People who wash their own salad need a way to get the water off the leaves before dressing them. Many small kitchens have no room for a rigid spinner, so it is left in the shop or lives on the worktop. We want a folding salad spinner, driven by hand, that dries leaves for a family meal and then goes into a shallow drawer or between two shelves.

The user holds the lid down with one hand and drives with the other, wants to see the leaves turning, and must be able to stop the basket at will. The lid should come off with one hand. Everything gets wet, and all that touches food must be easy to rinse. It will sell in the middle of the market, so factory cost matters as much as feel.

| Target | Value |
|---|---|
| Yearly volume | 100,000 |
| Factory cost | at most €7 |
| Width over everything | at most 340 mm |
| Stored height, lid on | at most 85 mm |
| Mass | at most 1.1 kg |
| Room for leaves, lid closed | at least 2.5 l |
| Water held below the leaves | at least 100 ml |
| Basket speed, hand moving at 1.2 m/s | at least 500 rpm |
| Hand travel in one stroke | at most 600 mm |
| Driving force to withstand | 40 N |
| Hand holding the lid down | 60 N, basket still free |
| Stopping from full speed | within 3 s, at most 20 N |
| Folding and opening | by hand, at most 150 N |
| Lid | clear; lifts with one hand |
| Food-side parts | come apart without tools |
| Food contact | EU 10/2011 |

# The design

## What 85 mm leaves for salad

The drive, the bearing and the water space need about 64 mm of height. A rigid spinner 85 mm high would keep some 21 mm for leaves: π × 100² × 21 = 0.7 l, against 2.5 l. So bowl and basket must both fold, by at least 60 mm.

| Choice | Option | At the brief's limits | Verdict |
|---|---|---|---|
| Folding wall | Telescoping rigid rings | Every ring joint in the bowl needs a water seal | loses |
| | Soft band moulded between rigid rim and base | The moulded joint is the seal | chosen |
| Hand drive | Crank | Its knob must fit under 85 mm, so it needs a folding arm | loses |
| | Plunger, 50 mm stroke | 40 N × 0.05 m = 2 J a stroke | loses |
| | Pull cord, 530 mm | 40 N × 0.53 m = 21 J a pull | chosen |
| Cord drum | On the lid's axis | Pushes the handle off centre, so the lid lifts crooked | loses |
| | Beside the axis, with one gear pair | Handle stays at the centre | chosen |

A loaded basket, taken as 0.5 kg at 100 mm radius, holds 0.5 × 0.005 × 52² = 7 J at 500 rpm. One pull of the cord covers that; a plunger needs several strokes.

## Walls that turn over

Each band has two ring hinges 1.2 mm thick with a thicker strip between them. Pushing the rim down turns the strip over. It must stretch to pass its middle position, so both states hold without a latch. The travel is 69 mm, which takes the height from 145 to 76 mm. The basket's hinges sit about 15 mm above the bowl's, so the folds nest.

The bands must yield to a hand but not to the 60 N on the lid. I estimate about 115 N to fold each one.

## From the hand to the leaves

The cord runs at 26 mm radius on the drum. At 1.2 m/s that gives 441 rpm, too slow on its own. A 36-tooth gear on a 24-tooth pinion (module 1.5, centres 45 mm apart) raises it to 661 rpm. A full pull gives 3.25 drum turns and 4.9 basket turns.

At 40 N the drum carries 40 × 26 = 1,040 N·mm. Four pawls, acting 15.8 mm from the axis, pass it to a ratchet inside the gear at 16.5 N each. On the return they click over and the basket coasts. A spiral spring reels the cord in with 1.7 to 4.3 N at the handle.

The pinion's hollow shaft turns in a bearing 20 mm long and drives a clear plate through a hexagon. Eight fins on the plate drop between ribs in the basket's rim, at any angle. The plate hangs from the lid, 4 mm above the basket, so that a hand on the lid should not load the rotor. The basket rides on a rounded pivot whose top is 9 mm above the basket's underside, clear of the pooled water.

The cost aim rules out ball bearings and a metal shaft. The output shaft's surface moves at only 0.6 m/s, so acetal turning in moulded ABS will do.

## Stopping, and what the stop pushes on

The stop button is a tongue of the cover itself, cut free by a 1.4 mm slit and thinned to 1 mm where it bends. That saves a button and a spring. A post under it carries a soft pad 1.3 mm above the plate. The plate's funnel rises outward, to meet the pad as it swings.

Pressed right down, I estimate 60 N pulling the plate off its shaft. A quarter-turn plug holds it: two lugs bear on about 5 mm² of the hub, so 60 / 5 = 12 MPa, where acetal yields at about 60. The plug turns out by hand for washing.

## A handle that also lifts

At rest the handle lies in a pocket, below the lid's top. Tipped up 22°, it draws out with the cord. Upright, its stem enters a notch and its wider ears catch under the cover, so it lifts the lid instead of drawing out the cord.

## Materials and processes

At 100,000 a year, moulds pay for every plastic piece.

| Pieces | Material | Process and what it asks |
|---|---|---|
| Rims and bases of bowl and basket | PP | Moulded; walls of 2 to 2.2 mm keep mass down; rim slots form where core meets cavity |
| Two bands, foot ring | TPE | Shot over the PP pieces; lapped joints without undercuts |
| Lid disc, drive plate | SAN | Polished moulds; even walls |
| Cover, housing | ABS | Moulded; drafted ribs, posts along the pull |
| Handle shells | ABS | Moulded, then ultrasonically welded on a 0.3 mm ridge |
| Drum, spring shield, spider, hub, plug, cord guide | Acetal | Moulded; the drum needs two slides |
| Gear | PA6, to be changed before release | Moulded; unlike the acetal it meshes with |
| Brake pad | TPE | Moulded; pushed on |
| Spiral spring | 301 stainless | Strip, coiled and hooked |

Bought: 2 mm braided nylon cord, 620 mm long, and four 2.9 × 9.5 stainless tapping screws.

## Closing the lid round a wound spring

1. Put hub, gear and spider into the housing.
2. On the bench, fit cord and spring to the drum and snap on the shield.
3. Set the drum on its post, pre-wind it 2.25 turns, draw out one more turn of cord and peg it from below through housing, gear and drum.
4. Thread the cord through guide and cover. Close cover and housing on the lid disc, drive the screws and push on the pad.
5. Knot the cord, weld the handle round the knot and draw the peg.
6. Fit the drive plate and turn the plug home.
7. Set the moulded basket in the bowl, and the lid on top.

## Check against the brief

Before the model below is released, the buyer must have answered on the lid disc, and the gear's plastic must be changed.

| Target | Verdict |
|---|---|
| Volume | Met: every own piece is moulded or coiled |
| Cost | Not costed; moulded bearings, the one-piece button and only four screws serve it |
| Width | Met: 306 mm over the grips |
| Stored height | Met: 76 mm |
| Mass | Met: 0.97 kg, calculated |
| Leaves | Met: about 3.2 l (2.4 l below the plate, 0.8 l round its funnel) |
| Water | Met: π × 83² × 5.8 = about 125 ml |
| Speed | Met by ratio: 661 rpm |
| Hand travel | Met: 530 mm |
| 40 N drive | Pawl leaves see 3 MPa and gear teeth about 9, against yield at some 60 MPa for acetal and 40 for wet PA6; knots and handle weld to be tested |
| 60 N on lid | To be tested: by estimate the 4 mm gap closes by 2.8 mm, which leaves 4 − 2.8 = 1.2 mm under a level plate. Play can drop the plate's edge by 2.4 mm, so it may touch the basket; but the two turn together, and the same play lets the edge rise again before the hand's load reaches it |
| Stopping | To be tested; by estimate 2.9 s from 661 rpm at 20 N, even with the finger 5 mm behind the dimple. It then presses 9.5 mm from the middle of the thin strip, and the pad acts at 25 mm, its swing against the slope included: 20 × 9.5 / 25 = 7.6 N, less 1.9 N to bend the strip, since the pad must close its 1.3 mm gap and then follow the plate, which play lets tip by 2.4 × 66 / 125 = 1.3 mm there. At 66 mm radius, with friction taken as 0.5, 5.7 N brakes with 0.19 N·m; load, basket and plate hold 0.008 × 69 = 0.55 N·m·s, and 0.55 / 0.19 = 2.9 s, close to the limit. The tongue's root lies 23 mm behind the dimple for this: at 15 mm such a finger would press 1.5 mm from the strip's middle, and 20 × 1.5 / 17 = 1.8 N would hardly do more than bend the strip, which misses |
| Folding | To be tested; about 115 N to fold each band, and 35 N (bowl) or 45 N (basket) to open it |
| Lid | Clear all round the 164 mm wide cover: met. One-hand lift to be tested; the handle must stand upright first |
| Apart without tools | Missed in part: basket and drive plate come out by hand, but the lid disc stays screwed to the drive unit and is rinsed with it. To ask the buyer: is that enough, or is a disc that unlatches by hand worth its extra cost? |
| Food contact | Food grades still to be chosen; migration to be tested |

Weak spots I accept:

- The bands thicken to 3.2 and 3.4 mm just under the rims, which slows cooling.
- A badly unbalanced load can rock the plate until it brushes the pad.
- Firm braking tips the plate until its far edge touches the lid disc, which may scuff a fine ring there.
- The welded handle means that the cord cannot be renewed.
One I can't accept: the PA6 gear swells when wet. Soaked through, it grows by about 2 %, or 0.54 mm on its 27 mm pitch radius, and 2 × 0.54 × tan 20° = 0.39 mm is more than the 0.3 mm backlash. Before release the gear must change to a plastic that takes up little water, such as PBT.

design.py (build123d, millimetres) builds the pieces and their assembly, and ends with product, the parts list, where each made piece names the folder of its shop programs. Its other words: bodies: what moves as one, the first standing still; joins: how the copies of a body hold; joints: a tree, each at 0 in the pose drawn; after: joints that move first; holds_by: the pair that keeps a setting, or hand, or load; lifts_off: kept on by its weight, or free to be pulled out; flexible: thin and springy; stops: copies that meet at the end of a range; couples: gears, screws, belts and cables; followers: pushed along until they touch; springs: their two ends; cables: drawn only; order: each copy with the way it comes from, and how far; show: about six seconds of the product at work; comes_out: pulls right out; slings: cloth or cord fast to two bodies; in_place: wound, tied or threaded where it sits; limbs: a latch, tab or flap that bends as part of its piece; carries: the load of its use; yearly: how many are made in a year; spec: the ratings, loads, sizes and flows of such a product; turn: leaves its place by turning. Part 1 of 2:

FILE: design.py
"""Folding salad spinner with a pull-cord drive and a stop button."""
from math import acos, asin, atan2, cos, degrees, pi, radians, sin, sqrt, tan

from build123d import *


# A line is a list of corners: (radius, height) or (radius, height, blend radius).
WALL, VESSEL_WALL = 2, 2.2
DRAFT, RIB_DRAFT = 2, 0.6
PLAY, CLOSE_PLAY = 0.15, 0.1  # a side, on moulded running and sliding fits

# Bowl
RIM_R, RIM_TOP, SKIRT_Z, SKIRT_EDGE = 142.5, 136, 127, 4.5
BOWL_WALL = [(125.5, 86), (128.7, 99, 60), (133, RIM_TOP)]
GRIP_R, GRIP_W, GRIP_TOP, GRIP_CORNER, GRIP_ANGLE = 153, 98, 132, 4.5, 67.5
FLOOR_Z, PIVOT_R, PIVOT_TOP = 3, 5, 20
BOWL_FLOOR = [(0, PIVOT_TOP - VESSEL_WALL), (2.6, PIVOT_TOP - VESSEL_WALL, 2.3), (3.7, FLOOR_Z, 6), (86.5, FLOOR_Z, 18), (98, 26.5)]
FOOT_R, FOOT_W, FOOT_RIB, FOOT_PROUD = 70, 5, 1.5, 1.2

# Basket
RING_R, RING_IN, RING_Z, BASKET_TOP = 124, 122, 122.5, 128
BASKET_WALL = [(118, 100), (119.9, 109, 40), (RING_IN, RING_Z)]
SLOTS, SLOT_W, SLOT_Z, SLOT_SWEEP = 80, 4.4, 107, 6
RIB_R, RIB_AT, RIB_H = 2.3, 121.4, 11
POINT_H, POINT_LAND = 4.5, 0.3  # ribs and fins end in points that slip past each other
BASKET_Z, SOCKET_R = 11, PIVOT_R + 0.1
BASKET_FLOOR = [(0, PIVOT_TOP), (SOCKET_R, PIVOT_TOP, 4.7), (SOCKET_R + 0.8, BASKET_Z, 4), (81, BASKET_Z, 20), (95.5, 42.5)]
FLOOR_SLOTS, FLOOR_SLOT_W = [(20, 24, 50), (40, 56, 84)], 4.5  # count, inner and outer radius

# Bands: each wall thins to 1.2 at two ring hinges, and the strip between them turns over to fold.
# The basket's hinges lie about 15 higher than the bowl's, so the two folds nest; they lie against each other as they roll.
# In TPE of 75 Shore A each band stays open up to about 115 N, and folded up to 35 N (bowl) or 45 N (basket).
FOLD, LAP = 69, 4
BOWL_BAND = [BOWL_FLOOR[-1], (101, 32, 20), (102.5, 39.5, 5), (106.2, 46.5, 12), (115.5, 72.5, 5), (125, 78, 7), BOWL_WALL[0]]
BOWL_BAND_IN = [(122.9, 89), (121.3, 79.3, 4), (114.7, 73.4, 5), (111, 66, 6), (103.8, 47, 8), (101.3, 39.8, 5),
                (98.4, 33, 15)]
BASKET_BAND = [BASKET_FLOOR[-1], (98.1, 47, 15), (99.4, 54, 5), (103.1, 61, 12), (112.8, 88.5, 5), (117.6, 93.5, 6), BASKET_WALL[0]]
BASKET_BAND_IN = [(115.3, 103), (114.2, 94.8, 4), (111.9, 89.2, 5), (108.4, 82, 6), (100.7, 61.5, 8), (98.2, 54.3, 5),
                  (95.5, 48, 15)]

# Lid disc and drive plate. The plate hangs 4 clear of the basket and 3.5 clear of the disc:
# 60 N on the cover close the first gap by 2.8, and the play of bearing and spigot lets the plate's edge rock by 2.4.
LID_R, LID_HOLE, LID_T, LID_Z, FLANGE_T, LID_RING = 135.5, 79, 3, 137.5, 2.5, 130
LID_RING_H, FORK_L, FORK_W = 10, 4, 7
PLATE_R, PLATE_TOP, DISH_R = 125, 134, 99
DISH_FLOOR, DISH_FLOOR_R, SUMP_R, SUMP_Z, SUMP_T = 107.5, 82, 15, 97, 2.5
PLATE_LINE = [(0, SUMP_Z), (SUMP_R, SUMP_Z, 3), (DISH_FLOOR_R, DISH_FLOOR, 10), (DISH_R, PLATE_TOP, 3), (PLATE_R, PLATE_TOP)]
SPIGOT_HEX, SPIGOT_H, SUMP_DRAIN_AT = 11.8, 21, 11.5
FINS, FIN_T, FIN_ANGLE, FIN_BEVEL = 8, 2, 36, 25
FIN = [(102, 133), (113, 117, 3), (116.5, 117), (121.1, 120.5), (121.3, 133)]
PANEL_W, PANEL_AT, PANEL_DEPTH = 22, 119, 0.3

# Cover
COVER_R, NOSE_Y, NOSE_R, FLANK_R = 82, 100.5, 48, 130
CROWN, DOME_R = 145, 2200
POCKET_R, POCKET_Y, POCKET_FLOOR, POCKET_DRAFT, POCKET_EDGE = 46.5, -51.5, 123.5, 3, 0.6
SCOOP = [(0, 120), (41, 120, 25), (69, 149)]
WINDOW_W, WINDOW_TOP, NOTCH_W, LIP_Y, LIP_Z = 17, 142, 8.6, 4.2, 139.2
NEST_L, WINDOW_L, STOP_RIB_X, STOP_RIB_L, RIB_T = 11.5, 16.8, 3.5, 14, 1.5
KEEPERS, KEEPER_L, KEEPER_ANGLE, KEEPER_GAP, DRUM_GAP = 3, 10, 30, 0.8, 1.2
BUTTON_Y, BUTTON_W, BUTTON_L, BUTTON_ROOT, SLIT = 79.5, 28, 43, 93, 1.4
DIMPLE_Y, DIMPLE_R, DIMPLE_DEPTH = 70, 120, 0.4
ROOT_T, ROOT_Y, ROOT_W, ROOT_L, ROOT_RAMP = 1, 84.5, 44, 20, 70
HEEL_Y, HEEL_W, HEEL_TOP, HEEL_RAMP = 89.8, 40, 142.5, 50
BRAKE_Y, BRAKE_W, BRAKE_RIB, BRAKE_GAP = 63.5, 8, 1.8, 1.3
PAD_W, PAD_T, PAD_H, PAD_SOLE, PAD_EDGE = 11, 5, 7, 2.5, 1
SCREWS, SCREW_AT, SCREW_ANGLE, SCREW_SEAT, BOSS_Z = 4, 71, 70, 131.6, 133
PILOT_D, PILOT_L, BOSS_D, SCREW_HOLE, HEAD_ROOM = 2.3, 9, 6, 3.2, 6.6  # ISO 7049 ST2.9 pan-head screw

# Housing
HOUSING_R, HOUSING_KNEE = 81, (80.3, 130.5, 3)
HOUSING_Z, HOUSING_FLOOR_R, WELL_R = 110, 40, 33.3
HOUSING_LINE = [(0, HOUSING_Z), (HOUSING_FLOOR_R, HOUSING_Z, 10), HOUSING_KNEE, (HOUSING_R, LID_Z)]
DRAINS, DRAIN_D, DRAIN_AT, DRAIN_ANGLE = 4, 4, 29, 202
PEG_D, PEG_AT = 3.5, 19.3  # drains in housing, gear and drum; in line, they take the peg that locks the wound drum for assembly
GUARD_GAPS = [(0, 36), (180, 24)]  # in the wall round the drum: angle from the pinion, and width
BEARING_Z, GUSSETS = SUMP_Z + 1.5, 8  # pushing the plug in lifts the plate by 1.3, and the sump still clears the bearing
GUSSET = [(10, HOUSING_Z + 1), (10, 100), (34, HOUSING_Z - 0.5), (34, HOUSING_Z + 1)]
PILLARS, PILLAR_W, PILLAR_T = [(22, 24, 142.5), (0, -31, 121.3)], 8, 1.6  # x, y and top
BRAKE_SWING, REST_X, REST_Y, REST_L, REST_Z, REST_ANGLE = 4, 5.8, 66.5, 15, 138.7, 7

# Handle
HANDLE_Z, BAR_IN, BAR_OUT, BAR_H, BAR_ANGLE, BAR_EDGE = 133, 32, 43, 19, 54, 2.8
STEM_W, STEM_H, STEM_EDGE, BARREL_R, BARREL_L = 8, 10.4, 3.3, 5.5, 16
EAR_H, EAR_FRONT, EAR_NOSE = 8, 3.5, 3
EAR_HOOK, STEP_W, STEP_H, RIDGE_W, RIDGE_H = 0.5, 1, 1, 0.6, 0.3
HANDLE_TILT = 22  # at this angle the handle draws clear of the pocket

# Drive. The handle's stem takes the centre, so the drum lies behind it and one gear pair leads back to the axis.
# The full pull of 530 mm turns the drum 3.25 times and the basket 4.9 times (660 rpm at 1.2 m/s);
CORD_D, CORD_R, CORD_HOLE, CORD_TURNS, CORD_PITCH, KNOT_R = 2, 26, 2.8, 3.25, 2.05, 2.4
MODULE, GEAR_TEETH, PINION_TEETH, BACKLASH, PRESSURE_ANGLE = 1.5, 36, 24, 0.3, 20
GEAR_Z, GEAR_H, PINION_H = 113, 8, 7.5
DRUM_AT = (-CORD_R - CORD_D, sqrt((MODULE * (GEAR_TEETH + PINION_TEETH) / 2) ** 2 - (CORD_R + CORD_D) ** 2))
POST_R, POST_TOP, POST_SLOT, LEAD_IN = 6.1, 142.3, 1.5, 0.7
DRUM_Z, DRUM_H, FLANGE_R, DRUM_HEX = 126, 13, 30.5, 16.4
SHIELD_R, SHIELD_LIP = 23.6, 0.4
RATCHET_TEETH, RATCHET_R, RATCHET_DEPTH, RATCHET_HOOK = 24, 23.2, 1.2, 0.3
PAWLS, PAWL_AT, PAWL_T, PAWL_TIP, PAWL_H, PAWL_LIFT, PAWL_ROOT = 4, 15.8, 2.2, 1.6, 6, 0.4, 5.5
LEAF_T, LEAF_L, SPOKE_T, SPIDER_R = 0.9, 5, 3.8, 11.3
SHAFT_R, HUB_BORE, END_PLAY = 8.5, 3, 0.3
KEYWAY_L, KEYWAY_W, KEYWAY_BEVEL, RAMP_L, RAMP_H, LUG_STOP_W, LUG_STOP_H = 8.6, 2.8, 0.9, 1, 0.4, 3.3, 1.5
PLUG_R, KNOB_R, KNOB_H, WING_R, PLUG_TURN = 9, 14, 10, 20, 90
KEY_T, LUG_R, LUG_H, FINGER_GAP, FINGER_L, CLICK = 3, 4, 2.5, 4.9, 9, 0.6
PLUG_BELL = [(0, 0), (PLUG_R, 0, 3), (KNOB_R, -KNOB_H)]
WING = [(PLUG_R, -WALL), (KNOB_R - 1, -KNOB_H), (WING_R, -KNOB_H), (WING_R - 0.5, -WALL, 3)]
GUIDE_T, GUIDE_FOOT_X, GUIDE_FOOT_W, SOCKET_H = 2.5, 28, 8, 6
STRIP_T, STRIP_W, COIL_R, COIL_PITCH, HALF_TURNS, PRE_WIND = 0.3, 8, 9.6, 0.65, 24, 2.25
TAB_L, TAB_BEND, HOOK_R, HOOK_AT, HOOK_TAIL = 13, 1.5, 1.85, 20.2, 3

INSIDE_Z = HOUSING_Z + WALL
SPRING_Z = DRUM_Z + WALL + 0.3
CORD_Z = DRUM_Z + WALL + CORD_D / 2 + 0.3
CUP_R = CORD_R - CORD_D / 2 - WALL
FUNNEL_SLOPE = (DISH_FLOOR - SUMP_Z) / (DISH_FLOOR_R - SUMP_R)
SOLE_Y = BRAKE_Y + PAD_T / 2 - PAD_EDGE
PAD_Z = SUMP_Z + (SOLE_Y - SUMP_R) * FUNNEL_SLOPE + BRAKE_GAP
PLUG_Z = SUMP_Z - SUMP_T
LEDGE_Z = GEAR_Z + PINION_H
LUG_Z = LEDGE_Z - PLUG_Z
LUG_STOP_AT = (KEYWAY_W + LUG_STOP_W) / 2
GEAR_RATIO = GEAR_TEETH / PINION_TEETH
MESH_ANGLE = degrees(atan2(DRUM_AT[1], DRUM_AT[0]))
PINION_PHASE = MESH_ANGLE + GEAR_RATIO * (MESH_ANGLE + 180) + 180 / PINION_TEETH - FIN_ANGLE
PAWL_REACH = sqrt(RATCHET_R ** 2 - (PAWL_AT + PAWL_TIP / 2) ** 2)
SPRING_START = (-TAB_BEND, COIL_R - COIL_PITCH / 4 - TAB_BEND - TAB_L)
SPRING_COILS = [*(COIL_R + k * COIL_PITCH / 2 for k in range(HALF_TURNS)),
                (COIL_R + COIL_PITCH * (HALF_TURNS / 2 - 1 / 4) + HOOK_AT + HOOK_R) / 2]
SCREW_PLACES = PolarLocations(SCREW_AT, SCREWS, SCREW_ANGLE).locations
ON_FLOOR = (Align.CENTER, Align.CENTER, Align.MIN)


def polar(r, angle):
    return r * cos(radians(angle)), r * sin(radians(angle))


def outline(*corners):
    with BuildSketch() as face:
        Polygon(*[corner[:2] for corner in corners], align=None)
        for x, y, *blend in corners:
            if blend:
                fillet(face.vertices().sort_by_distance((x, y, 0))[0], blend[0])
    return face.sketch


def turned(*corners):
    with BuildPart() as body:
        with BuildSketch(Plane.XZ):
            add(outline(*corners))
        revolve(axis=Axis.Z)
    return body.part


def filled(line, top):
    """All that lies within and above a line that runs outward and upward."""
    start = [(0, line[0][1])] if line[0][0] else []
    end = [(line[-1][0], top)] if top > line[-1][1] else []
    return turned(*start, *line, *end, (0, top))


def inset(line, t):
    """The other face of a wall t thick, to the left of the line, between the same end heights."""
    ways = [(Vector(b[:2]) - Vector(a[:2])).normalized() for a, b in zip(line, line[1:])]
    moved = []
    for corner, a, b in zip(line, [ways[0], *ways], [*ways, ways[-1]]):
        step = Vector(-a.Y - b.Y, a.X + b.X) * (t / (1 + a.dot(b)))
        if a is b and a.Y:
            step = Vector(-t / a.Y, 0)
        blend = [r - t if a.cross(b).Z > 0 else r + t for r in corner[2:]]
        moved.append((corner[0] + step.X, corner[1] + step.Y, *blend))
    return moved


def at_height(a, b, z):
    return a[0] + (b[0] - a[0]) * (z - a[1]) / (b[1] - a[1]), z


def tube(inner, outer, bottom, top, thin_end="top"):
    """A boss whose faces both draft toward its free end."""
    lean = (top - bottom) * tan(radians(RIB_DRAFT))
    low, high = (0, lean) if thin_end == "top" else (lean, 0)
    return turned((inner + low, bottom), (outer - low, bottom), (outer - high, top), (inner + high, top))


def block(x, y, length, width, root, tip, draft=RIB_DRAFT):
    """A rib that drafts from the height root to the height tip."""
    way = 1 if tip > root else -1
    with BuildPart() as rib:
        with BuildSketch(Plane((x, y, root), x_dir=(1, 0, 0), z_dir=(0, 0, way))):
            Rectangle(length, width)
        extrude(amount=abs(tip - root), taper=draft)
    return rib.part


def web(corners, t, draft=RIB_DRAFT):
    """A radial rib of that outline, t thick at its top."""
    (near, far), (bottom, top) = ((min(sizes), max(sizes)) for sizes in zip(*corners))
    with BuildPart() as rib:
        with BuildSketch(Plane.XZ):
            add(outline(*corners))
        extrude(amount=t, both=True)
        add(block(near, 0, 4 * (far - near), t, top, bottom - 1, draft), mode=Mode.INTERSECT)
    return rib.part


def gear_outline(teeth):
    pitch_r = MODULE * teeth / 2
    base_r, root_r, tip_r = pitch_r * cos(radians(PRESSURE_ANGLE)), pitch_r - 1.25 * MODULE, pitch_r + MODULE

    def involute(r):
        angle = acos(min(base_r / r, 1))
        return tan(angle) - angle

    def flank(side):
        half = (pi * MODULE - BACKLASH) / (4 * pitch_r) + involute(pitch_r)
        return [polar(r, side * degrees(half - involute(r))) for r in (root_r, pitch_r, tip_r)]

    with BuildSketch() as tooth:
        with BuildLine():
            ThreePointArc(*flank(1))
            ThreePointArc(*flank(-1))
            Line(flank(1)[2], flank(-1)[2])
            Polyline(flank(1)[0], (root_r - 1, 0), flank(-1)[0])
        make_face()
    with BuildSketch() as wheel:
        Circle(root_r)
        with PolarLocations(0, teeth):
            add(tooth.sketch)
    return wheel.sketch


def lapped(line):
    """The foot of a rim's wall, halved for the band to lap over: corners from the inside round to the outside."""
    z = line[0][1]
    middle, inside = inset(line, VESSEL_WALL / 2), inset(line, VESSEL_WALL)
    return [at_height(*inside[:2], z - LAP), at_height(*middle[:2], z - LAP), middle[0], line[0]]


def rebate(line):
    """The lip of a base, halved for the band to lie flush in: corners from the top down to the inside."""
    z = line[-1][1] - LAP
    middle, inside = inset(line, VESSEL_WALL / 2)[-2:], inset(line, VESSEL_WALL)[-2:]
    return [middle[-1], at_height(*middle, z), at_height(*inside, z + 0.5)]


def dish(line):
    return turned(*line, *rebate(line), *inset(line, VESSEL_WALL)[-2::-1])


def grip_plan(wall):
    with BuildSketch() as plan:
        Circle(GRIP_R - wall)
        Rectangle(3 * GRIP_R, GRIP_W - 2 * wall, mode=Mode.INTERSECT)
        fillet(plan.vertices(), GRIP_CORNER - wall)
    return plan.sketch


def rim_hollow():
    """The room under the flange and the grips."""
    under = RIM_TOP - WALL
    with BuildPart() as hollow:
        add(turned((0, SKIRT_Z), (RIM_R - WALL, SKIRT_Z), (RIM_R - WALL - 0.5, under, SKIRT_EDGE - WALL), (0, under)))
        add(block(0, 0, 3 * GRIP_R, GRIP_W + WALL, RIM_TOP, SKIRT_Z, -DRAFT), mode=Mode.SUBTRACT)
        with BuildSketch(Plane.XY.offset(SKIRT_Z)):
            add(grip_plan(WALL))
        extrude(amount=GRIP_TOP - WALL - SKIRT_Z, taper=DRAFT)
    return hollow.part


def make_bowl_rim():
    inside_foot, *foot = lapped(BOWL_WALL)
    wall_r = BOWL_WALL[-1][0]
    with BuildPart() as steps:  # the flange steps down to each grip, so that fingers reach the lid
        add(block(0, 0, 3 * GRIP_R, GRIP_W - WALL, RIM_TOP + 1, GRIP_TOP - 1, DRAFT))
        add(filled([(wall_r + 0.4, GRIP_TOP - 1), (wall_r + 0.1, RIM_TOP + 1)], RIM_TOP + 1), mode=Mode.SUBTRACT)
    with BuildPart() as grips:
        with BuildSketch(Plane.XY.offset(SKIRT_Z)):
            add(grip_plan(0))
        extrude(amount=GRIP_TOP - SKIRT_Z, taper=DRAFT)
        fillet(grips.edges().group_by(Axis.Z)[-1], 1.5)
    with BuildPart() as rim:
        add(turned((0, SKIRT_Z), (RIM_R, SKIRT_Z), (RIM_R - 0.6, RIM_TOP, SKIRT_EDGE), (0, RIM_TOP)))
        add(steps.part, mode=Mode.SUBTRACT)
        add(grips.part)
        add(rim_hollow(), mode=Mode.SUBTRACT)
        add(filled([*foot, *BOWL_WALL[1:]], RIM_TOP))
        add(filled([inside_foot, *inset(BOWL_WALL, VESSEL_WALL)[1:]], RIM_TOP), mode=Mode.SUBTRACT)
    return rim.part


def make_bowl_base():
    with BuildPart() as base:
        add(dish(BOWL_FLOOR))
        for side in (-1, 1):  # two ribs key the foot ring
            r = FOOT_R + side * (FOOT_W + FOOT_RIB) / 2
            add(tube(r - FOOT_RIB / 2, r + FOOT_RIB / 2, FOOT_PROUD, FLOOR_Z + 1, "bottom"))
    return base.part


def make_foot():
    inner, outer = FOOT_R - FOOT_W / 2 - 0.1, FOOT_R + FOOT_W / 2 + 0.1
    with BuildPart() as foot:
        add(turned((inner, FLOOR_Z), (inner, 0, 0.8), (outer, 0, 0.8), (outer, FLOOR_Z)))
        add(make_bowl_base(), mode=Mode.SUBTRACT)
    return foot.part


def band(outside, inside, wall, floor):
    """A folding band, lapped round the foot of its rim's wall and sunk into the lip of its base."""
    foot = lapped(wall)
    top = at_height(foot[0], inset(wall, VESSEL_WALL)[1], inside[0][1])
    return turned(*outside, *foot[-2::-1], top, *inside, *rebate(floor)[::-1])


def make_bowl_band():
    return band(BOWL_BAND, BOWL_BAND_IN, BOWL_WALL, BOWL_FLOOR)


def make_basket_rim():
    inside_foot, *foot = lapped(BASKET_WALL)
    inside = inset(BASKET_WALL, VESSEL_WALL)[1:]
    mouth, throat = pi * (RIB_AT - RIB_R) / SLOTS - POINT_LAND / 2, BASKET_TOP - POINT_H
    with BuildPart() as room:
        add(filled([inside_foot, inside[0], at_height(*inside, BASKET_TOP)], BASKET_TOP))
        with Locations((0, 0, BASKET_TOP - RIB_H)), PolarLocations(RIB_AT, SLOTS, 180 / SLOTS):
            Cone(RIB_R, RIB_R - 0.2, RIB_H, align=ON_FLOOR, mode=Mode.SUBTRACT)
    with BuildPart() as slot:  # only one edge sweeps, so that the core draws out
        with BuildSketch(Plane.YZ.offset(RING_IN - 8)):
            add(outline((-mouth, BASKET_TOP), (-SLOT_W / 2, throat), (-SLOT_W / 2 + 0.2, SLOT_Z + SLOT_SWEEP, 15), (-0.2, SLOT_Z, 0.9),
                        (SLOT_W / 2 - 0.3, SLOT_Z, 0.8), (SLOT_W / 2, throat), (mouth, BASKET_TOP)))
        extrude(amount=10)
    with BuildPart() as rim:
        add(filled([*foot, *BASKET_WALL[1:], (RING_IN + 0.8, BASKET_TOP)], BASKET_TOP))
        add(room.part, mode=Mode.SUBTRACT)
        with PolarLocations(0, SLOTS):
            add(slot.part, mode=Mode.SUBTRACT)
        add(turned((RING_IN, RING_Z), (RING_R - 0.1, RING_Z), (RING_R, BASKET_TOP), (RING_IN + 0.1, BASKET_TOP)))
    return rim.part


def make_basket_base():
    top = BASKET_FLOOR[-1][1]
    with BuildPart() as base:
        add(dish(BASKET_FLOOR))
        for count, inner, outer in FLOOR_SLOTS:
            with BuildPart(mode=Mode.PRIVATE) as slot:
                with BuildSketch(Plane.XY.offset(top)):
                    SlotOverall(outer - inner, FLOOR_SLOT_W)
                extrude(amount=BASKET_Z - 1 - top, taper=1)
            with PolarLocations((inner + outer) / 2, count):
                add(slot.part, mode=Mode.SUBTRACT)
    return base.part


def make_basket_band():
    return band(BASKET_BAND, BASKET_BAND_IN, BASKET_WALL, BASKET_FLOOR)

def make_lid_disc():
    """The deep ring that centres it in the bowl also keeps it from dishing under the hand."""
    top, flange, foot = LID_Z + LID_T, RIM_TOP + FLANGE_T, RIM_TOP - LID_RING_H
    with BuildSketch() as hole:  # forks key it to the cover's ribs
        Circle(LID_HOLE)
        with Locations(SCREW_PLACES), Locations((LID_HOLE - SCREW_AT, 0)):
            RectangleRounded(2 * FORK_L, FORK_W, 1, mode=Mode.SUBTRACT)
        fillet([corner for corner in hole.vertices() if Vector(corner).length > LID_HOLE - 0.1 and abs(corner.Y) > 1], 2)
        with Locations(SCREW_PLACES):
            SlotOverall(2 * (LID_HOLE - SCREW_AT), RIB_T + 2 * PLAY)
    with BuildPart() as lid:
        add(turned((0, LID_Z), (LID_RING - 2.7, LID_Z, 1), (LID_RING - 2.5, foot, 0.5), (LID_RING - 1, foot, 0.5), (LID_RING, RIM_TOP),
                   (LID_R, RIM_TOP), (LID_R, flange, 1), (LID_RING, flange, 0.8), (LID_RING - 1, top, 1.5), (0, top)))
        with BuildSketch(Plane.XY.offset(LID_Z)):
            add(hole.sketch)
        extrude(amount=LID_T, mode=Mode.SUBTRACT)
    return lid.part


def spigot(play):
    with BuildPart() as body:
        with BuildSketch(Plane.XY.offset(SUMP_Z)):
            RegularPolygon(SPIGOT_HEX / 2 + play, 6, major_radius=False)
        extrude(amount=SPIGOT_H + 2 * play, taper=RIB_DRAFT)
    return body.part

def make_drive_plate():
    """Its funnel rises to meet the brake pad as that swings outward, makes room for the long bearing, and drains."""
    tip, corner = (Vector(r, 0, z) for r, z in FIN[2:4])
    spread, bore = PLATE_R * tan(radians(FIN_BEVEL)), LUG_R + 0.1
    with BuildPart() as fin:
        add(web(FIN, FIN_T, 1))
        with BuildSketch(Plane(tip, x_dir=(0, 1, 0), z_dir=corner - tip)):
            add(outline((-POINT_LAND / 2, 0), (POINT_LAND / 2, 0), (spread, PLATE_R), (-spread, PLATE_R)))
        extrude(amount=PLATE_R, both=True, mode=Mode.INTERSECT)
    with BuildPart() as plate:
        add(turned(*PLATE_LINE, *inset(PLATE_LINE, -WALL)[:1:-1], *inset(PLATE_LINE, -SUMP_T)[1::-1]))
        add(spigot(0))
        with PolarLocations(0, FINS):
            add(fin.part)
        add(filled([(bore, PLUG_Z), (bore + 0.25, SUMP_Z + SPIGOT_H)], SUMP_Z + SPIGOT_H), mode=Mode.SUBTRACT)
        with Locations((0, 0, PLUG_Z)), PolarLocations(SUMP_DRAIN_AT, DRAINS, 180 / DRAINS):
            Cylinder(DRAIN_D / 2, SUMP_T, align=ON_FLOOR, mode=Mode.SUBTRACT)
        with Locations((0, 0, PLATE_TOP)), PolarLocations(PLATE_R, 1, -360 / FINS):
            Box(2 * (PLATE_R - PANEL_AT), PANEL_W, 2 * PANEL_DEPTH, mode=Mode.SUBTRACT)
    return plate.part


def egg(wall):
    """The cover's outline: round in front, drawn out to a nose behind the button."""
    nose = NOSE_Y - NOSE_R
    y = ((FLANK_R - COVER_R) ** 2 - (FLANK_R - NOSE_R) ** 2 + nose ** 2) / (2 * nose)
    centre = Vector(-sqrt((FLANK_R - COVER_R) ** 2 - y ** 2), y)
    side = -centre.normalized() * (COVER_R - wall)
    cheek = centre + (Vector(0, nose) - centre).normalized() * (FLANK_R - wall)
    with BuildSketch() as plan:
        with BuildLine():
            ThreePointArc((-side.X, side.Y), (0, wall - COVER_R), side)
            RadiusArc(side, cheek, wall - FLANK_R)
            ThreePointArc(cheek, (0, NOSE_Y - wall), (-cheek.X, cheek.Y))
            RadiusArc((-cheek.X, cheek.Y), (-side.X, side.Y), wall - FLANK_R)
        make_face()
    return plan.sketch


def dome(depth, reach=150):
    """All that lies more than depth under the cover's top."""
    top = CROWN - depth
    edge = (reach, top - DOME_R + sqrt(DOME_R ** 2 - reach ** 2))
    with BuildPart() as body:
        with BuildSketch(Plane.XZ):
            with BuildLine():
                TangentArc((0, top), edge, tangent=(1, 0))
                Polyline(edge, (reach, 0), (0, 0), (0, top))
            make_face()
        revolve(axis=Axis.Z)
    return body.part


def pocket(wall):
    top, floor = SCOOP[-1][1], POCKET_FLOOR - wall
    back = [(POCKET_R + wall + (z - CROWN) * tan(radians(POCKET_DRAFT)), z) for z in (floor, top)]
    with BuildPart() as body:
        with Locations((0, POCKET_Y)):
            add(filled([(*back[0], 2 + wall), back[1]], top))
        add(filled(inset(SCOOP, -wall), top + 1), mode=Mode.INTERSECT)
    return body.part


def notch():
    with BuildPart() as body:
        with BuildSketch(Plane.XY.offset(LIP_Z - 1)):
            with Locations((0, STEM_H / 2 + 0.1 - NOTCH_W)):
                SlotOverall(2 * NOTCH_W, NOTCH_W, rotation=90)
        extrude(amount=CROWN + 2 - LIP_Z, taper=-RIB_DRAFT)
    return body.part


def window():
    """The handle's way in. Lifted upright, its ears rise between two lips; drawn out flat, they pass under the front one."""
    reach, back = NEST_L - LIP_Y, BARREL_R - 0.1 - LIP_Y
    with BuildPart() as body:
        add(block(0, BARREL_R + GUIDE_T + 0.3 - WINDOW_L / 2, WINDOW_W + 0.4, WINDOW_L, POCKET_FLOOR - 2 * WALL, WINDOW_TOP))
        with BuildSketch(Plane.YZ):
            add(outline((-LIP_Y, CROWN), (-LIP_Y, LIP_Z), (-NEST_L, LIP_Z + reach * tan(radians(HANDLE_TILT))), (-NEST_L, CROWN)))
        extrude(amount=WINDOW_W, both=True, mode=Mode.SUBTRACT)
        with GridLocations(WINDOW_W, 0, 2, 1):
            add(block(0, LIP_Y + back / 2, WINDOW_W - NOTCH_W, back, WINDOW_TOP, LIP_Z), mode=Mode.SUBTRACT)
    return body.part


def brake_blade():
    return block(0, BRAKE_Y, BRAKE_W, BRAKE_RIB, CROWN - WALL, PAD_Z + PAD_SOLE)


def make_cover():
    clamp_z, nest_z, guide_back = LID_Z + LID_T, HANDLE_Z - BARREL_R - WALL, BARREL_R + GUIDE_T
    keeper_z, corner_w = DRUM_Z + DRUM_H + KEEPER_GAP, WINDOW_W / 2 + WALL - STOP_RIB_X + RIB_T / 2
    rib_l = LID_HOLE - SCREW_AT - 0.8
    with BuildPart() as backing:  # behind the cord guide, a rib and the nest's corner take the handle's knock
        add(block(STOP_RIB_X, guide_back + STOP_RIB_L / 2, RIB_T, STOP_RIB_L, CROWN, nest_z))
        add(block((corner_w - WINDOW_W) / 2 - WALL, guide_back - 0.7, corner_w, 3 * WALL, CROWN, nest_z))
        with Locations(DRUM_AT):
            add(filled([(FLANGE_R + DRUM_GAP + 0.2, nest_z), (FLANGE_R + DRUM_GAP, CROWN)], CROWN), mode=Mode.SUBTRACT)
    with BuildPart() as under:  # what hangs from the top
        with BuildSketch(Plane.XY.offset(clamp_z)):  # lip that clamps the lid disc
            add(egg(1))
            add(egg(1 + WALL), mode=Mode.SUBTRACT)
        extrude(amount=CROWN - clamp_z)
        add(pocket(WALL))
        add(block(0, BARREL_R - 0.1 - NEST_L / 2, WINDOW_W + 2 * WALL, NEST_L, CROWN, nest_z))  # nest for the handle's barrel
        add(block(0, BARREL_R, NOTCH_W + 2 * WALL, 2 * GUIDE_T, CROWN, WINDOW_TOP))
        add(backing.part)
        with Locations(DRUM_AT):  # a collar steadies the post, and ribs keep the drum down
            add(tube(POST_R - PLAY, POST_R + RIB_T, keeper_z, CROWN, "bottom"))
            with PolarLocations(FLANGE_R - WALL, KEEPERS, KEEPER_ANGLE):
                add(block(0, 0, RIB_T, KEEPER_L, CROWN, keeper_z))
        with Locations(SCREW_PLACES):  # bosses, each with a pointed rib that centres the lid disc
            add(filled([(BOSS_D / 2, BOSS_Z), (BOSS_D / 2 + 0.15, CROWN)], CROWN))
            add(block(rib_l / 2, 0, rib_l, RIB_T, CROWN, LID_Z, 0))
            add(block(rib_l / 2, 0, rib_l, RIB_T, LID_Z, BOSS_Z + 2, 8))
        add(brake_blade())
        add(block(0, BRAKE_Y, BRAKE_RIB, BRAKE_W - 1, CROWN - WALL, PAD_Z + PAD_H))
        add(dome(1), mode=Mode.INTERSECT)
    dimple = Pos(0, 0, CROWN - DOME_R) * Rot(-degrees(DIMPLE_Y / DOME_R), 0, 0) * Pos(0, 0, DOME_R + DIMPLE_R - DIMPLE_DEPTH)
    with BuildPart() as relief:  # the tongue thins gradually where it bends
        add(block(0, ROOT_Y, ROOT_W, ROOT_L, clamp_z + 0.2, CROWN - 1.8, ROOT_RAMP))
        add(dome(ROOT_T), mode=Mode.INTERSECT)
    with BuildPart() as heel:  # the tongue's root stands on the lid disc, which spares the slit's ends
        add(block(0, NOSE_Y, HEEL_W, 2 * (NOSE_Y - HEEL_Y), HEEL_TOP, clamp_z, HEEL_RAMP))
        with BuildSketch(Plane.XY.offset(clamp_z)):
            add(egg(WALL))
        extrude(amount=CROWN - clamp_z, mode=Mode.INTERSECT)
    with BuildPart() as cover:
        with BuildSketch(Plane.XY.offset(clamp_z)):
            add(egg(0))
        extrude(amount=CROWN + 1 - clamp_z)
        add(dome(0), mode=Mode.INTERSECT)
        fillet(cover.faces().sort_by(Axis.Z)[-1].outer_wire().edges(), 0.8)
        add(dome(WALL), mode=Mode.SUBTRACT)
        add(relief.part, mode=Mode.SUBTRACT)
        add(under.part)
        add(heel.part)
        add(pocket(0), mode=Mode.SUBTRACT)
        add(window(), mode=Mode.SUBTRACT)
        add(notch(), mode=Mode.SUBTRACT)
        top = cover.faces().sort_by(SortBy.AREA)[-1].edges()
        fillet(top.filter_by_position(Axis.X, 5 - BAR_OUT, BAR_OUT - 5).filter_by_position(Axis.Y, -SCREW_AT, NOTCH_W), POCKET_EDGE)
        with BuildSketch(Plane.XY.offset(clamp_z)) as slit:  # round the stop button
            with Locations((0, BUTTON_Y)):
                Ellipse(BUTTON_W / 2 + SLIT, BUTTON_L / 2 + SLIT)
                Ellipse(BUTTON_W / 2, BUTTON_L / 2, mode=Mode.SUBTRACT)
            Rectangle(COVER_R, 2 * BUTTON_ROOT, mode=Mode.INTERSECT)
            fillet(slit.vertices().group_by(Axis.Y)[-1], 0.4 * SLIT)
        extrude(amount=CROWN - clamp_z, mode=Mode.SUBTRACT)
        with Locations(dimple):
            Sphere(DIMPLE_R, mode=Mode.SUBTRACT)
        with Locations((0, 0, BOSS_Z)), Locations(SCREW_PLACES):
            Cylinder(PILOT_D / 2, PILOT_L, align=ON_FLOOR, mode=Mode.SUBTRACT)
    return cover.part


def well(wall):
    line = [(0, HOUSING_Z), (WELL_R - 0.4, HOUSING_Z, 3), (WELL_R, LID_Z)]
    return Pos(*DRUM_AT) * filled(inset(line, wall), LID_Z)


def tray():
    with BuildPart() as body:
        add([filled(HOUSING_LINE, LID_Z), well(0)])
    return body.part


def counterbores(wall):
    top = BOSS_Z if wall else SCREW_SEAT
    with BuildPart() as body:
        with Locations(SCREW_PLACES):
            add(filled([(HEAD_ROOM / 2 + wall + 0.4, HOUSING_Z), (HEAD_ROOM / 2 + wall, top)], top))
    return body.part


def make_housing():
    guide_y = BARREL_R + GUIDE_T / 2
    bearing_top, bore = GEAR_Z + PINION_H - WALL, SHAFT_R + CLOSE_PLAY
    with BuildPart() as guard:  # stands closer to the drum's flanges than the cord is thick
        add(filled([(WELL_R - 0.1, HOUSING_Z), (WELL_R - 0.4, LID_Z)], LID_Z))
        for angle, width in GUARD_GAPS:
            with PolarLocations(WELL_R, 1, MESH_ANGLE + 180 + angle):
                add(block(0, 0, WELL_R, width, LID_Z, HOUSING_Z), mode=Mode.SUBTRACT)
        with PolarLocations(WELL_R, 1, MESH_ANGLE):
            add(block(0, 0, 3 * WALL, RIB_T + 0.5, HOUSING_Z, LID_Z))
    with BuildPart() as room:
        add(filled(inset(HOUSING_LINE, WALL), LID_Z))
        with Locations(DRUM_AT):
            add(guard.part, mode=Mode.SUBTRACT)
        add(well(WALL))
        add(counterbores(WALL), mode=Mode.SUBTRACT)
    with BuildPart() as post:  # carries gear and drum; its slot holds the spring's inner end
        add(tube(POST_R - 2.2, POST_R, INSIDE_Z, POST_TOP))
        chamfer(post.faces().sort_by(Axis.Z)[-1].outer_wire().edges(), LEAD_IN)
        add(tube(POST_R - 1, POST_R + 4, INSIDE_Z, GEAR_Z))
        add(block(-TAB_BEND, 0, POST_SLOT, 3 * POST_R, POST_TOP, SPRING_Z), mode=Mode.SUBTRACT)
        add(block(-TAB_BEND, 0, POST_SLOT + 2 * LEAD_IN, 3 * POST_R, POST_TOP, POST_TOP - WALL, 25), mode=Mode.SUBTRACT)
    with BuildPart() as rests:  # pressed right down, the stop button lies on these two ribs
        for side in (-1, 1):
            add(block(side * REST_X, REST_Y, WALL, REST_L, HOUSING_Z, CROWN))
        add(filled(inset(HOUSING_LINE, WALL / 2), CROWN), mode=Mode.INTERSECT)
        split(bisect_by=Plane((0, REST_Y, REST_Z), z_dir=(0, *polar(1, 90 + REST_ANGLE))), keep=Keep.BOTTOM)
    with BuildPart() as housing:
        add(tray())
        add(room.part, mode=Mode.SUBTRACT)
        add(counterbores(0), mode=Mode.SUBTRACT)
        with Locations(DRUM_AT):
            add(post.part)
        add(rests.part)
        for x, y, top in PILLARS:  # with the post, they keep a hand from pressing the cover onto the drive
            add([block(x, y, PILLAR_W, PILLAR_T, INSIDE_Z, top), block(x, y, PILLAR_T, PILLAR_W, INSIDE_Z, top)])
        add(filled([(bore + 1.9, BEARING_Z), (bore + 2.1, HOUSING_Z + 1), (bore + WALL, bearing_top)], bearing_top))
        with PolarLocations(0, GUSSETS):
            add(web(GUSSET, RIB_T))
        add(filled([(bore - 0.2, SUMP_Z), (bore, bearing_top)], bearing_top), mode=Mode.SUBTRACT)
        add(block(GUIDE_FOOT_X, guide_y, GUIDE_FOOT_W + 3.4, GUIDE_T + 3.4, INSIDE_Z, INSIDE_Z + SOCKET_H))
        add(block(GUIDE_FOOT_X, guide_y, GUIDE_FOOT_W + 0.3, GUIDE_T + 0.3, INSIDE_Z + SOCKET_H, INSIDE_Z), mode=Mode.SUBTRACT)
        add(block(0, BRAKE_Y + BRAKE_SWING / 2, BRAKE_W + 1, BRAKE_W + 1 + BRAKE_SWING, LID_Z, HOUSING_Z), mode=Mode.SUBTRACT)
        with Locations((0, 0, SCREW_SEAT)), Locations(SCREW_PLACES):
            Cylinder(SCREW_HOLE / 2, WALL, align=ON_FLOOR, mode=Mode.SUBTRACT)
        with Locations((0, 0, HOUSING_Z)), PolarLocations(DRAIN_AT, DRAINS, DRAIN_ANGLE, 180):
            Cylinder(DRAIN_D / 2, WALL, align=ON_FLOOR, mode=Mode.SUBTRACT)
        with Locations((*DRUM_AT, HOUSING_Z)), GridLocations(PEG_AT, 0, 3, 1):
            Cylinder(PEG_D / 2, WALL, align=ON_FLOOR, mode=Mode.SUBTRACT)
    return housing.part


def bar_plan(wall):
    with BuildSketch() as plan:
        Circle(BAR_OUT - wall)
        Circle(BAR_IN + wall, mode=Mode.SUBTRACT)
        apex = Vector(0, -wall / sin(radians(BAR_ANGLE)))
        Polygon(apex, *[apex + polar(2 * BAR_OUT, side * BAR_ANGLE - 90) for side in (-1, 1)], align=None, mode=Mode.INTERSECT)
        fillet(plan.vertices(), BAR_EDGE + 0.4 - wall)
    return plan.sketch


def handle_half(wall, nose):
    """Bar, stem and barrel above the seam; with a wall, the room inside them. The barrel's ends are flattened to ears."""
    with BuildPart() as bar:
        add(bar_plan(wall))
        extrude(amount=BAR_H / 2 - wall, taper=DRAFT)
        fillet(bar.edges().group_by(Axis.Z)[-1], BAR_EDGE - wall)
    with BuildPart() as stem:
        length = BAR_IN + 1 - wall
        add(block(0, -length / 2, STEM_W - 2 * wall, length, 0, STEM_H / 2 - wall, DRAFT))
        fillet(stem.edges().filter_by(Axis.Y).group_by(Axis.Z)[-1], STEM_EDGE - wall)
    r, end, front, top = BARREL_R - wall, BARREL_L / 2 - wall, wall - EAR_FRONT, EAR_H / 2 - wall
    with BuildPart() as half:
        with BuildSketch(Plane.YZ):
            add(outline((front, 0), (r, 0), (r, top), (front + 0.1, top, max(nose - wall, 0.3))))
        extrude(amount=end, both=True)
        add(block(0, r / 2, STEM_W - 2 * wall, r + 1, 0, r + 1, DRAFT))
        add(turned((0, -end), (r, 0.4 - end, 1), (r, end - 0.4, 1), (0, end)), rotation=(0, 90, 0), mode=Mode.INTERSECT)
        add([bar.part, stem.part])
    return half.part


def handle_shell(nose):
    with BuildPart() as shell:
        add(handle_half(0, nose))
        add(handle_half(WALL, nose), mode=Mode.SUBTRACT)
        Sphere(BARREL_R - WALL - 0.1, mode=Mode.SUBTRACT)  # the knot's pocket
    return shell.part


def seam_plan(wall):
    with BuildSketch() as plan:
        add(bar_plan(wall))
        Rectangle(STEM_W - 2 * wall, BAR_IN + 1 - wall, align=(Align.CENTER, Align.MAX))
        Circle(BARREL_R - wall - 0.1)
        with Locations((0, (BARREL_R - EAR_FRONT) / 2)):
            RectangleRounded(BARREL_L - 2 * wall, BARREL_R + EAR_FRONT - 2 * wall, 1.5)
    return plan.sketch


def cord_slot(root, tip):
    """The cord leaves the barrel here, and stays straight while the upright handle lifts the lid."""
    return block(0, BARREL_R, CORD_HOLE, 2 * (BARREL_R - WALL), root, tip, 1)


def make_handle_top():
    with BuildPart() as shell:
        add(handle_shell(EAR_NOSE))
        with BuildSketch():
            add(seam_plan(WALL - STEP_W - 0.05))
        extrude(amount=STEP_H, mode=Mode.SUBTRACT)
        add(cord_slot(0, BARREL_R), mode=Mode.SUBTRACT)
    return shell.part


def make_handle_bottom():
    """Its ears are square, to hook behind the cover's lip."""
    with BuildPart() as shell:
        add(handle_shell(EAR_HOOK).mirror(Plane.XY))
        split(bisect_by=Plane.XY.offset(-RIDGE_H), keep=Keep.BOTTOM)
        with BuildSketch(Plane.XY.offset(-RIDGE_H)):
            add(seam_plan(WALL - STEP_W))
            add(seam_plan(WALL), mode=Mode.SUBTRACT)
        extrude(amount=STEP_H)
        with BuildPart():  # this ridge melts in the ultrasonic weld and the seam closes by its height; it stands unmelted
            for side, mode in ((1, Mode.ADD), (-1, Mode.SUBTRACT)):
                with BuildSketch(Plane.XY.offset(STEP_H - RIDGE_H)):
                    add(seam_plan(WALL - (STEP_W + side * RIDGE_W) / 2))
                extrude(amount=RIDGE_H, taper=side * 35, mode=mode)
        add(cord_slot(WALL, -CORD_HOLE / 2), mode=Mode.SUBTRACT)
        with Locations((0, -(BAR_IN + BAR_OUT) / 2, -BAR_H / 2)):
            Cylinder(DRAIN_D / 2, WALL, align=ON_FLOOR, mode=Mode.SUBTRACT)
    return shell.part


def make_cord_guide():
    """The eye is its origin; it stands in the housing's socket and reaches up to the cover."""
    half, top, sill, foot = BARREL_L / 2, WINDOW_TOP - 0.1 - HANDLE_Z, -BARREL_R - 0.1 - WALL, INSIDE_Z - HANDLE_Z
    near, far = GUIDE_FOOT_X - GUIDE_FOOT_W / 2, GUIDE_FOOT_X + GUIDE_FOOT_W / 2
    with BuildPart() as guide:
        with BuildSketch():
            add(outline((-half, sill - 2), (near, sill - 2, 2), (near, foot), (far, foot), (far, 0, 6), (half, top), (-half, top)))
        extrude(amount=-GUIDE_T)
        chamfer(guide.edges().filter_by(Axis.X).group_by(Axis.Y)[-1], LEAD_IN)
        add(block(0, sill + WALL / 2, BARREL_L - 2, WALL, 0, BARREL_R + 3))  # cradle under the barrel
        eye = CORD_HOLE / 2
        add(turned((0, 0), (eye + 1, 0), (eye, -0.7, 0.8), (eye, 0.7 - GUIDE_T, 0.8), (eye + 1, -GUIDE_T), (0, -GUIDE_T)), mode=Mode.SUBTRACT)
    return guide.part


def anchor_hole():
    """Through the drum's barrel; the cord's knot lies behind it, beside the spring."""
    with BuildPart() as hole:
        with BuildSketch(Plane.XZ.offset(-CORD_R)), Locations((0, CORD_Z - DRUM_Z + 0.2)):
            Circle(CORD_D / 2 + 0.3)
        extrude(amount=CORD_R - CUP_R + 0.5, taper=1)
    return hole.part

def make_drum():
    """The groove is three layers of cord deep. The shield snaps in under the lip of the spring's cup."""
    barrel_r, hub_h, ledge, seat_r = CUP_R + WALL, DRUM_Z - GEAR_Z - GEAR_H, DRUM_H - WALL, SHIELD_R + 0.05
    with BuildPart() as drum:
        add(turned((0, 0), (FLANGE_R, 0), (FLANGE_R, WALL - 0.5), (barrel_r, WALL), (barrel_r, ledge), (FLANGE_R, ledge + 0.5),
                   (FLANGE_R, DRUM_H), (seat_r, DRUM_H), (seat_r - SHIELD_LIP, DRUM_H - SHIELD_LIP), (seat_r, DRUM_H - 2 * SHIELD_LIP),
                   (seat_r, ledge), (CUP_R + 0.1, ledge), (CUP_R, WALL), (0, WALL)))
        with BuildSketch():
            RegularPolygon(DRUM_HEX / 2, 6, major_radius=False)
        extrude(amount=-hub_h, taper=RIB_DRAFT)
        add(filled([(POST_R + PLAY - 0.1, -hub_h), (POST_R + PLAY - 0.2, WALL)], WALL), mode=Mode.SUBTRACT)
        with Locations((0, -HOOK_AT, WALL)):  # pin for the spring's hook
            Cone(HOOK_R - STRIP_T / 2, HOOK_R - STRIP_T / 2 - 0.1, ledge - WALL - 0.1, align=ON_FLOOR)
        add(anchor_hole(), mode=Mode.SUBTRACT)
        with PolarLocations(PEG_AT, 2):
            Cylinder(PEG_D / 2, WALL, align=ON_FLOOR, mode=Mode.SUBTRACT)
    return drum.part


def make_shield():
    """It shuts the spring into the drum and is the drum's upper bearing, so that the cord pulls between the two."""
    bore, neck = POST_R + PLAY - 0.3, SHIELD_R - 2 * SHIELD_LIP
    return turned((bore + LEAD_IN / 2, 0), (SHIELD_R - SHIELD_LIP / 2, 0), (SHIELD_R, SHIELD_LIP), (SHIELD_R, WALL - 2 * SHIELD_LIP),
                  (neck, WALL), (bore, WALL), (bore, LEAD_IN / 2))

def make_spring():
    with BuildLine() as path:
        last = Line(SPRING_START, Vector(SPRING_START) + (0, TAB_L))
        for radius, angle in [(TAB_BEND, 90), *[(r, 180) for r in SPRING_COILS], (HOOK_R, 180)]:
            last = JernArc(last @ 1, last % 1, radius, -angle)
        Line(last @ 1, last @ 1 + (last % 1) * HOOK_TAIL)
    with BuildPart() as spring:
        with BuildSketch(Plane.XZ.offset(-SPRING_START[1])), Locations((SPRING_START[0], STRIP_W / 2)):
            Rectangle(STRIP_T, STRIP_W)
        sweep(path=path.wire())
    return spring.part


def make_gear():
    crest_r = RATCHET_R - RATCHET_DEPTH
    crest = -degrees(asin((PAWL_REACH - RATCHET_HOOK) / crest_r))  # the steep faces lean over and draw the pawls in
    root = -degrees(asin(PAWL_REACH / RATCHET_R))
    ratchet = [polar(r, k * 360 / RATCHET_TEETH + angle) for k in range(RATCHET_TEETH)
               for r, angle in ((crest_r, crest - 1.5), (crest_r, crest), (RATCHET_R, root), (RATCHET_R, root + 2))]
    with BuildPart() as gear:
        with BuildSketch():
            add(gear_outline(GEAR_TEETH))
        extrude(amount=GEAR_H)
        with BuildSketch(Plane.XY.offset(WALL)):
            Polygon(*ratchet, align=None)
        extrude(amount=GEAR_H - WALL, mode=Mode.SUBTRACT)
        add(filled([(POST_R + WALL, WALL), (POST_R + WALL - 0.1, GEAR_H)], GEAR_H))
        add(filled([(POST_R + PLAY, 0), (POST_R + PLAY - 0.08, GEAR_H)], GEAR_H), mode=Mode.SUBTRACT)
        with PolarLocations(PEG_AT, DRAINS):
            Cylinder(PEG_D / 2, WALL, align=ON_FLOOR, mode=Mode.SUBTRACT)
    return gear.part


def make_spider():
    """Each pawl is a stiff strut in line with a short leaf: it bears about 300 N before it buckles, and clicks at 0.7 N."""
    back, knee, tip = PAWL_ROOT + SPOKE_T, PAWL_ROOT - LEAF_L, 0.4 - PAWL_REACH
    steps = [(LEAF_T, knee), (PAWL_T, knee - 1.5), (PAWL_T, tip + 2.5)]
    inner, outer = ([(PAWL_AT + side * t / 2, y) for t, y in steps] for side in (-1, 1))
    with BuildPart() as pawl:
        with BuildSketch(Plane.XY.offset(PAWL_LIFT)):
            add(outline((SPIDER_R / 2, back), (SPIDER_R - 1, PAWL_ROOT - 3), (SPIDER_R, PAWL_ROOT, 2), (inner[0][0], PAWL_ROOT, 0.6), *inner,
                        (PAWL_AT - PAWL_TIP / 2, tip + RATCHET_HOOK), (PAWL_AT + PAWL_TIP / 2, tip), *outer[::-1], (outer[0][0], back, 1.5)))
        extrude(amount=PAWL_H)
    height = DRUM_Z - GEAR_Z - WALL - 0.3
    with BuildPart() as spider:
        Cone(SPIDER_R, SPIDER_R - 0.15, height, align=ON_FLOOR)
        with PolarLocations(0, PAWLS):
            add(pawl.part)
        with BuildSketch(Plane.XY.offset(height)):
            RegularPolygon(DRUM_HEX / 2 + 0.15, 6, major_radius=False)
        extrude(amount=-height, taper=RIB_DRAFT, mode=Mode.SUBTRACT)
    return spider.part


def make_hub():
    """Pinion and hollow output shaft, drawn where they stand. The plate's spigot reaches up inside the bearing;
    the plug's lugs pass the keyhole, and turn over two ramps onto the top, up to two stops."""
    under, rim_r = LEDGE_Z - WALL, MODULE * (PINION_TEETH / 2 - 1.25) - WALL
    side, ramp_z = KEYWAY_W / 2, LEDGE_Z - RAMP_H
    with BuildSketch(Plane.XY.offset(under)) as keyhole:
        Circle(HUB_BORE)
        Rectangle(KEYWAY_L, KEYWAY_W)
        chamfer(keyhole.vertices().sort_by_distance((0, 0, 0))[:4], KEYWAY_BEVEL)
    with BuildPart() as ramp:
        with BuildSketch(Plane.YZ):
            add(outline((0, ramp_z), (side, ramp_z), (side + RAMP_L, LEDGE_Z), (0, LEDGE_Z)))
        extrude(amount=-KEYWAY_L / 2)
    with BuildPart() as hub:
        with BuildSketch(Plane.XY.offset(GEAR_Z)):
            add(gear_outline(PINION_TEETH), rotation=PINION_PHASE)
        extrude(amount=PINION_H)
        add(filled([(rim_r, GEAR_Z), (rim_r - 0.1, under)], under), mode=Mode.SUBTRACT)
        add(filled([(SHAFT_R - 0.2, SUMP_Z + END_PLAY), (SHAFT_R, under)], under))
        with Locations((0, 0, END_PLAY)):
            add(spigot(CLOSE_PLAY), mode=Mode.SUBTRACT)
        with PolarLocations(0, 2):
            add(ramp.part, mode=Mode.SUBTRACT)
            add(block(LUG_STOP_AT, LUG_STOP_AT, LUG_STOP_W, LUG_STOP_W, LEDGE_Z, LEDGE_Z + LUG_STOP_H))
        extrude(keyhole.sketch, WALL + LUG_STOP_H, mode=Mode.SUBTRACT)
        add(filled([(HUB_BORE + 0.4, under), (HUB_BORE - 0.1, under + 0.75)], under + 0.75), mode=Mode.SUBTRACT)
    return hub.part


def lug_windows():
    """Under each lug the bell is open, for the steel that forms its square face."""
    inner, outer = HUB_BORE - CLOSE_PLAY, LUG_R + 0.2
    with BuildPart() as windows:
        add(turned((inner - 0.3, -WALL), (outer + 2, -WALL), (outer, LUG_Z), (inner, LUG_Z)))
        add(block(0, 0, 2 * PLUG_R, KEY_T + 0.5, -WALL, LUG_Z), mode=Mode.INTERSECT)
    return windows.part


def make_plug():
    """A quarter-turn bayonet: two square lugs on a solid stem carry the drive plate and the brake's thrust.
    It locks against the way of the spin, and two fingers click into the hub's keyway. Its bell nests over the folded basket's socket."""
    neck_r, top, tip, root = HUB_BORE - CLOSE_PLAY, LUG_Z + LUG_H, LUG_Z + 1, LUG_Z - FINGER_L
    with BuildPart() as key:
        add(turned((0, 0), (neck_r, 0), (neck_r, LUG_Z), (LUG_R, LUG_Z), (LUG_R, top - 1), (neck_r, top), (0, top)))
        add(block(0, 0, 2 * PLUG_R, KEY_T, 0, top), mode=Mode.INTERSECT)
    with BuildPart() as fingers:
        add(filled([(LUG_R, 0), (LUG_R - 0.15, root), (HUB_BORE + CLICK, LUG_Z - 0.5), (HUB_BORE + 0.2, tip)], tip))
        add(block(0, 0, KEY_T, 2 * PLUG_R, 0, tip), mode=Mode.INTERSECT)
        add(block(0, 0, PLUG_R, FINGER_GAP, tip, root), mode=Mode.SUBTRACT)
        fillet(fingers.edges().filter_by(Axis.X).filter_by_position(Axis.Z, root - 0.1, root + 0.1), 0.5)
    with BuildPart() as plug:
        add(turned(*PLUG_BELL, *inset(PLUG_BELL, -WALL)[::-1]))
        with PolarLocations(0, 2, 90):
            add(web(WING, RIB_T, -1))
        add([key.part, fingers.part])
        add(lug_windows(), mode=Mode.SUBTRACT)
    return plug.part


def make_brake_pad():
    """It is stretched over the blade, and the plate under it leaves it no room to come off."""
    with BuildPart() as pad:
        with BuildSketch(Plane.XY.offset(PAD_H)):
            RectangleRounded(PAD_W, PAD_T, 1.5)
        extrude(amount=-PAD_H, taper=1)
        fillet(pad.edges().group_by(Axis.Z)[0], PAD_EDGE)
        add(block(0, 0, BRAKE_W - 1.1, BRAKE_RIB - 0.75, PAD_H, PAD_SOLE), mode=Mode.SUBTRACT)
    return pad.part


def cord_point(turn):
    """The cord climbs the barrel in one layer."""
    return *polar(CORD_R, -360 * turn), CORD_PITCH * turn


def make_cord():
    """The turns that lie on the drum, from the knot round to where the cord leaves for the guide."""
    with BuildPart() as cord:
        with BuildLine():
            turns = Spline(*(cord_point(k / 16) for k in range(round(16 * CORD_TURNS) + 1)))
        with BuildSketch(turns ^ 0):
            Circle(CORD_D / 2 - 0.02)
        sweep(is_frenet=True)
        with BuildSketch(Plane.YZ.offset(CORD_R + 0.5)):
            Circle(CORD_D / 2 - 0.05)
        extrude(amount=CUP_R - KNOT_R - CORD_R - 0.5)
        with Locations((CUP_R - KNOT_R, 0, KNOT_R + DRUM_Z + WALL + 0.1 - CORD_Z)):
            Sphere(KNOT_R)
    return cord.part


def make_knot():
    with BuildPart() as knot:
        Sphere(BARREL_R - WALL - 0.2)
    return knot.part


def make_screw():
    """TAPPING 2.9x9.5"""
    with BuildPart() as screw:
        add(turned((0, -9.5), (0.3, -9.5), (1.45, -7.2), (1.45, 0), (2.75, 0), (2.75, 2.4, 1.2), (0, 2.4)))
        with BuildSketch(Plane.XY.offset(2.4)):
            Rectangle(3, 0.7)
            Rectangle(0.7, 3)
        extrude(amount=-1.4, mode=Mode.SUBTRACT)
    return screw.part
